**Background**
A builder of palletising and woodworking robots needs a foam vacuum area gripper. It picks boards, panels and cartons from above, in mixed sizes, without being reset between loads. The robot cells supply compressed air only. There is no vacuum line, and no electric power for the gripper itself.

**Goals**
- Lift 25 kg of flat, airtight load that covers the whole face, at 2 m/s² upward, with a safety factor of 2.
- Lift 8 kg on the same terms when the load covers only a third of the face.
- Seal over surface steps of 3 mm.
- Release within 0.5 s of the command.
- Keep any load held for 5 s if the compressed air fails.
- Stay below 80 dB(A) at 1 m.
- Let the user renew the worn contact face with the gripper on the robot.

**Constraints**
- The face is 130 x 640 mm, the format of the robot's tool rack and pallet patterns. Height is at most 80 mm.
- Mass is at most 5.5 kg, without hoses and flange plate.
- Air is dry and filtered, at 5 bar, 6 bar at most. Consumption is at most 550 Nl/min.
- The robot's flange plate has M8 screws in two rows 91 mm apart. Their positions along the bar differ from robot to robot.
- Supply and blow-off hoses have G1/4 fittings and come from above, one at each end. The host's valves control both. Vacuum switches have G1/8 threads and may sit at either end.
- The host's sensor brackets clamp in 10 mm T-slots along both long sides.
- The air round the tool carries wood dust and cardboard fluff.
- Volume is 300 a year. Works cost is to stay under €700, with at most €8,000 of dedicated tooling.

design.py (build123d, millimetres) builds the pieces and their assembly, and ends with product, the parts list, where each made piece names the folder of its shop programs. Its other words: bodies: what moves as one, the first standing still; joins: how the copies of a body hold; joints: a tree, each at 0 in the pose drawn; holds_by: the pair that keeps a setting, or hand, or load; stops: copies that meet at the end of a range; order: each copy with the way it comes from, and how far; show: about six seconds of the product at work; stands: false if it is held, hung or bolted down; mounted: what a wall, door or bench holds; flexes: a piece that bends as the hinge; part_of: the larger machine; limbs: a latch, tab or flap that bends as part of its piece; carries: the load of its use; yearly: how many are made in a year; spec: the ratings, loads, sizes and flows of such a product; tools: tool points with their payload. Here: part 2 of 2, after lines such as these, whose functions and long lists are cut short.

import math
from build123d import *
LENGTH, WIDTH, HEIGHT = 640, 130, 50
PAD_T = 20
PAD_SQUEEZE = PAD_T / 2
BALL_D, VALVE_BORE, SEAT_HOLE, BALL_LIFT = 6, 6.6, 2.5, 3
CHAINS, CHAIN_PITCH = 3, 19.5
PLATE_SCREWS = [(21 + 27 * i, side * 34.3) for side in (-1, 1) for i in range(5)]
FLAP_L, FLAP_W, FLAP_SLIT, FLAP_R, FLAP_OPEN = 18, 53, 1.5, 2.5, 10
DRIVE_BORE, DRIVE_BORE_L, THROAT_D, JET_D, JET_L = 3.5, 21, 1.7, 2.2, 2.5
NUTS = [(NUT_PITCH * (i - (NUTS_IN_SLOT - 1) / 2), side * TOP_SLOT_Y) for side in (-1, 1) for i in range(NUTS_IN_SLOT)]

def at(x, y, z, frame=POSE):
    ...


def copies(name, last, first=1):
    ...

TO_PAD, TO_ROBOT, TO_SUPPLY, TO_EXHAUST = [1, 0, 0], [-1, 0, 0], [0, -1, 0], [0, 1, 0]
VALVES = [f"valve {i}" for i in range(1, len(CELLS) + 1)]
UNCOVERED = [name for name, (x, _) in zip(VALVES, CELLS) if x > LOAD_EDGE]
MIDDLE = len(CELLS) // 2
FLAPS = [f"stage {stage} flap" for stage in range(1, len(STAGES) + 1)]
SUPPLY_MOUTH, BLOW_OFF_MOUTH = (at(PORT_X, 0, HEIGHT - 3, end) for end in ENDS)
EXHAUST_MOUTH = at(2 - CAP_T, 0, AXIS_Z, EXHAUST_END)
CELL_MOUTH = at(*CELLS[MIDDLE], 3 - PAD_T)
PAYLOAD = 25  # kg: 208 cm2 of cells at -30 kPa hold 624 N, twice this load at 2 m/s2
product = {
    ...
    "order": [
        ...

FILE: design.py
        {"group": "film", "steps": [
            {"put": ["Valve film-1"]},
            {"put": ["Film tape-1"], "from": TO_ROBOT, "travel": 10}]},
        {"put": ["@film"], "from": TO_PAD, "travel": 10},
        {"put": copies("Slot nut", len(NUTS)), "from": TO_SUPPLY, "travel": 480},
        {"group": "ejector unit", "steps": [
            {"put": ["Ejector block-1"]},
            {"group": "cartridges", "steps": [
                {"put": copies("Third nozzle", CHAINS)},
                {"put": copies("Second nozzle", CHAINS), "from": TO_SUPPLY, "travel": 15},
                {"put": copies("Diffuser", CHAINS), "from": TO_EXHAUST, "travel": 15},
                {"put": copies("Diffuser O-ring", CHAINS), "from": TO_EXHAUST, "travel": 50},
                {"put": copies("Third O-ring", CHAINS), "from": TO_SUPPLY, "travel": 55},
                {"put": copies("Second O-ring", CHAINS), "from": TO_SUPPLY, "travel": 25}]},
            {"put": ["@cartridges"], "from": TO_EXHAUST, "travel": 115},
            {"group": "drive nozzles", "steps": [
                {"put": copies("Drive nozzle", CHAINS)},
                {"put": copies("Nozzle O-ring", CHAINS), "from": TO_EXHAUST, "travel": 25}]},
            {"put": ["@drive nozzles"], "from": TO_SUPPLY, "travel": 35},
            {"put": ["Flap sheet-1"], "from": TO_ROBOT, "travel": 10},
            {"put": ["Port plate-1"], "from": TO_ROBOT, "travel": 10},
            {"put": copies("Plate screw", len(PLATE_SCREWS)), "from": TO_ROBOT, "travel": 15},
            {"put": ["Ejector gasket-1"], "from": TO_SUPPLY, "travel": 10},
            {"group": "supply end", "steps": [
                {"put": ["Supply cap-1"]},
                {"put": copies("Dowel", 4), "from": TO_EXHAUST, "travel": 12},
                {"put": ["Cap gasket-1"], "from": TO_EXHAUST, "travel": 12}]},
            {"put": ["@supply end"], "from": TO_SUPPLY, "travel": 15},
            {"put": copies("Screw sealing ring", 2), "from": TO_SUPPLY, "travel": 12},
            {"put": copies("Ejector screw", 2), "from": TO_SUPPLY, "travel": 35},
            {"put": ["Outlet gasket-1"], "from": TO_EXHAUST, "travel": 45},
            {"group": "duct", "steps": [
                {"put": ["Silencer duct-1"]},
                {"put": ["Duct guide-1"], "from": TO_ROBOT, "travel": 10}]},
            {"put": ["@duct"], "from": TO_EXHAUST, "travel": 45}]},
        {"put": ["@ejector unit"], "from": TO_SUPPLY, "travel": 615},
        {"put": copies("Spring washer", 4), "from": TO_SUPPLY, "travel": 12},
        {"put": copies("Cap screw", 4), "from": TO_SUPPLY, "travel": 35},
        {"group": "silencer insert", "steps": [
            {"put": ["Liner tray-1"]},
            {"put": ["Silencer liner-1"], "from": TO_PAD, "travel": 25}]},
        {"put": ["@silencer insert"], "from": TO_EXHAUST, "travel": 440},
        {"group": "exhaust end", "steps": [
            {"put": ["Exhaust cap-1"]},
            {"put": copies("Dowel", 6, 5), "from": TO_SUPPLY, "travel": 12},
            {"put": ["Cap gasket-2", "Duct gasket-1"], "from": TO_SUPPLY, "travel": 12}]},
        {"put": ["@exhaust end"], "from": TO_EXHAUST, "travel": 15},
        {"put": copies("Spring washer", 8, 5), "from": TO_EXHAUST, "travel": 12},
        {"put": copies("Cap screw", 8, 5), "from": TO_EXHAUST, "travel": 35},
        {"put": copies("Sealing ring", 4), "from": TO_ROBOT, "travel": 10},
        {"put": copies("Port plug", 4), "from": TO_ROBOT, "travel": 20},
        # Each layer is laid in a frame that takes its outline and the bar's, which are the same.
        {"put": ["Foam pad-1"], "from": TO_PAD, "travel": 20},
        {"put": ["Foam pad-2"], "from": TO_PAD, "travel": 20},
    ],
    "show": [
        {"move": {"pad squeeze": PAD_SQUEEZE / 2}, "seconds": 1},
        {"move": {**dict.fromkeys(FLAPS, FLAP_OPEN), **dict.fromkeys(UNCOVERED, BALL_LIFT)}, "seconds": 1},
        {"move": {**dict.fromkeys(FLAPS[1:], 0), "pad squeeze": PAD_SQUEEZE}, "seconds": 1.5},
        {"move": {FLAPS[0]: 0}, "seconds": 0.5},
        {"move": {"pad squeeze": 0, **dict.fromkeys(UNCOVERED, 0)}, "seconds": 1.5},
    ],
    "tools": [{"on": "Foam pad-2", "at": at(0, 0, -PAD_T), "payload_kg": PAYLOAD}],
    "stands": False,
    "mounted": copies("Slot nut", len(NUTS)),
    "carries": [{"on": ["Body-1"], "newtons": round(PAYLOAD * (9.81 + 2)), "way": TO_PAD}],  # the load hangs on the vacuum, which pulls on the body; the pad is only squeezed
    "spec": {
        "grams": 4600,
        "size": [LENGTH, WIDTH, HEIGHT + PAD_T],
        "mates": [["Slot nut-1", "M8"], ["Supply cap-1", "G1/4"], ["Exhaust cap-1", "G1/4"]],
        "loads": [{"in": "Supply cap-1", "bar": 6}],
        "flows": [
            {"of": "air", "bar": 5, "in": SUPPLY_MOUTH, "out": EXHAUST_MOUTH, "bore": THROAT_D},
            {"of": "air", "bar": 0.7, "in": CELL_MOUTH, "out": EXHAUST_MOUTH, "open": {VALVES[MIDDLE]: 0}, "shut": {VALVES[MIDDLE]: BALL_LIFT}},  # 0.7 bar under the atmosphere
            {"of": "air", "bar": 0.1, "in": BLOW_OFF_MOUTH, "out": CELL_MOUTH},  # behind the orifice; the port itself has 5 bar
        ],
    },
}
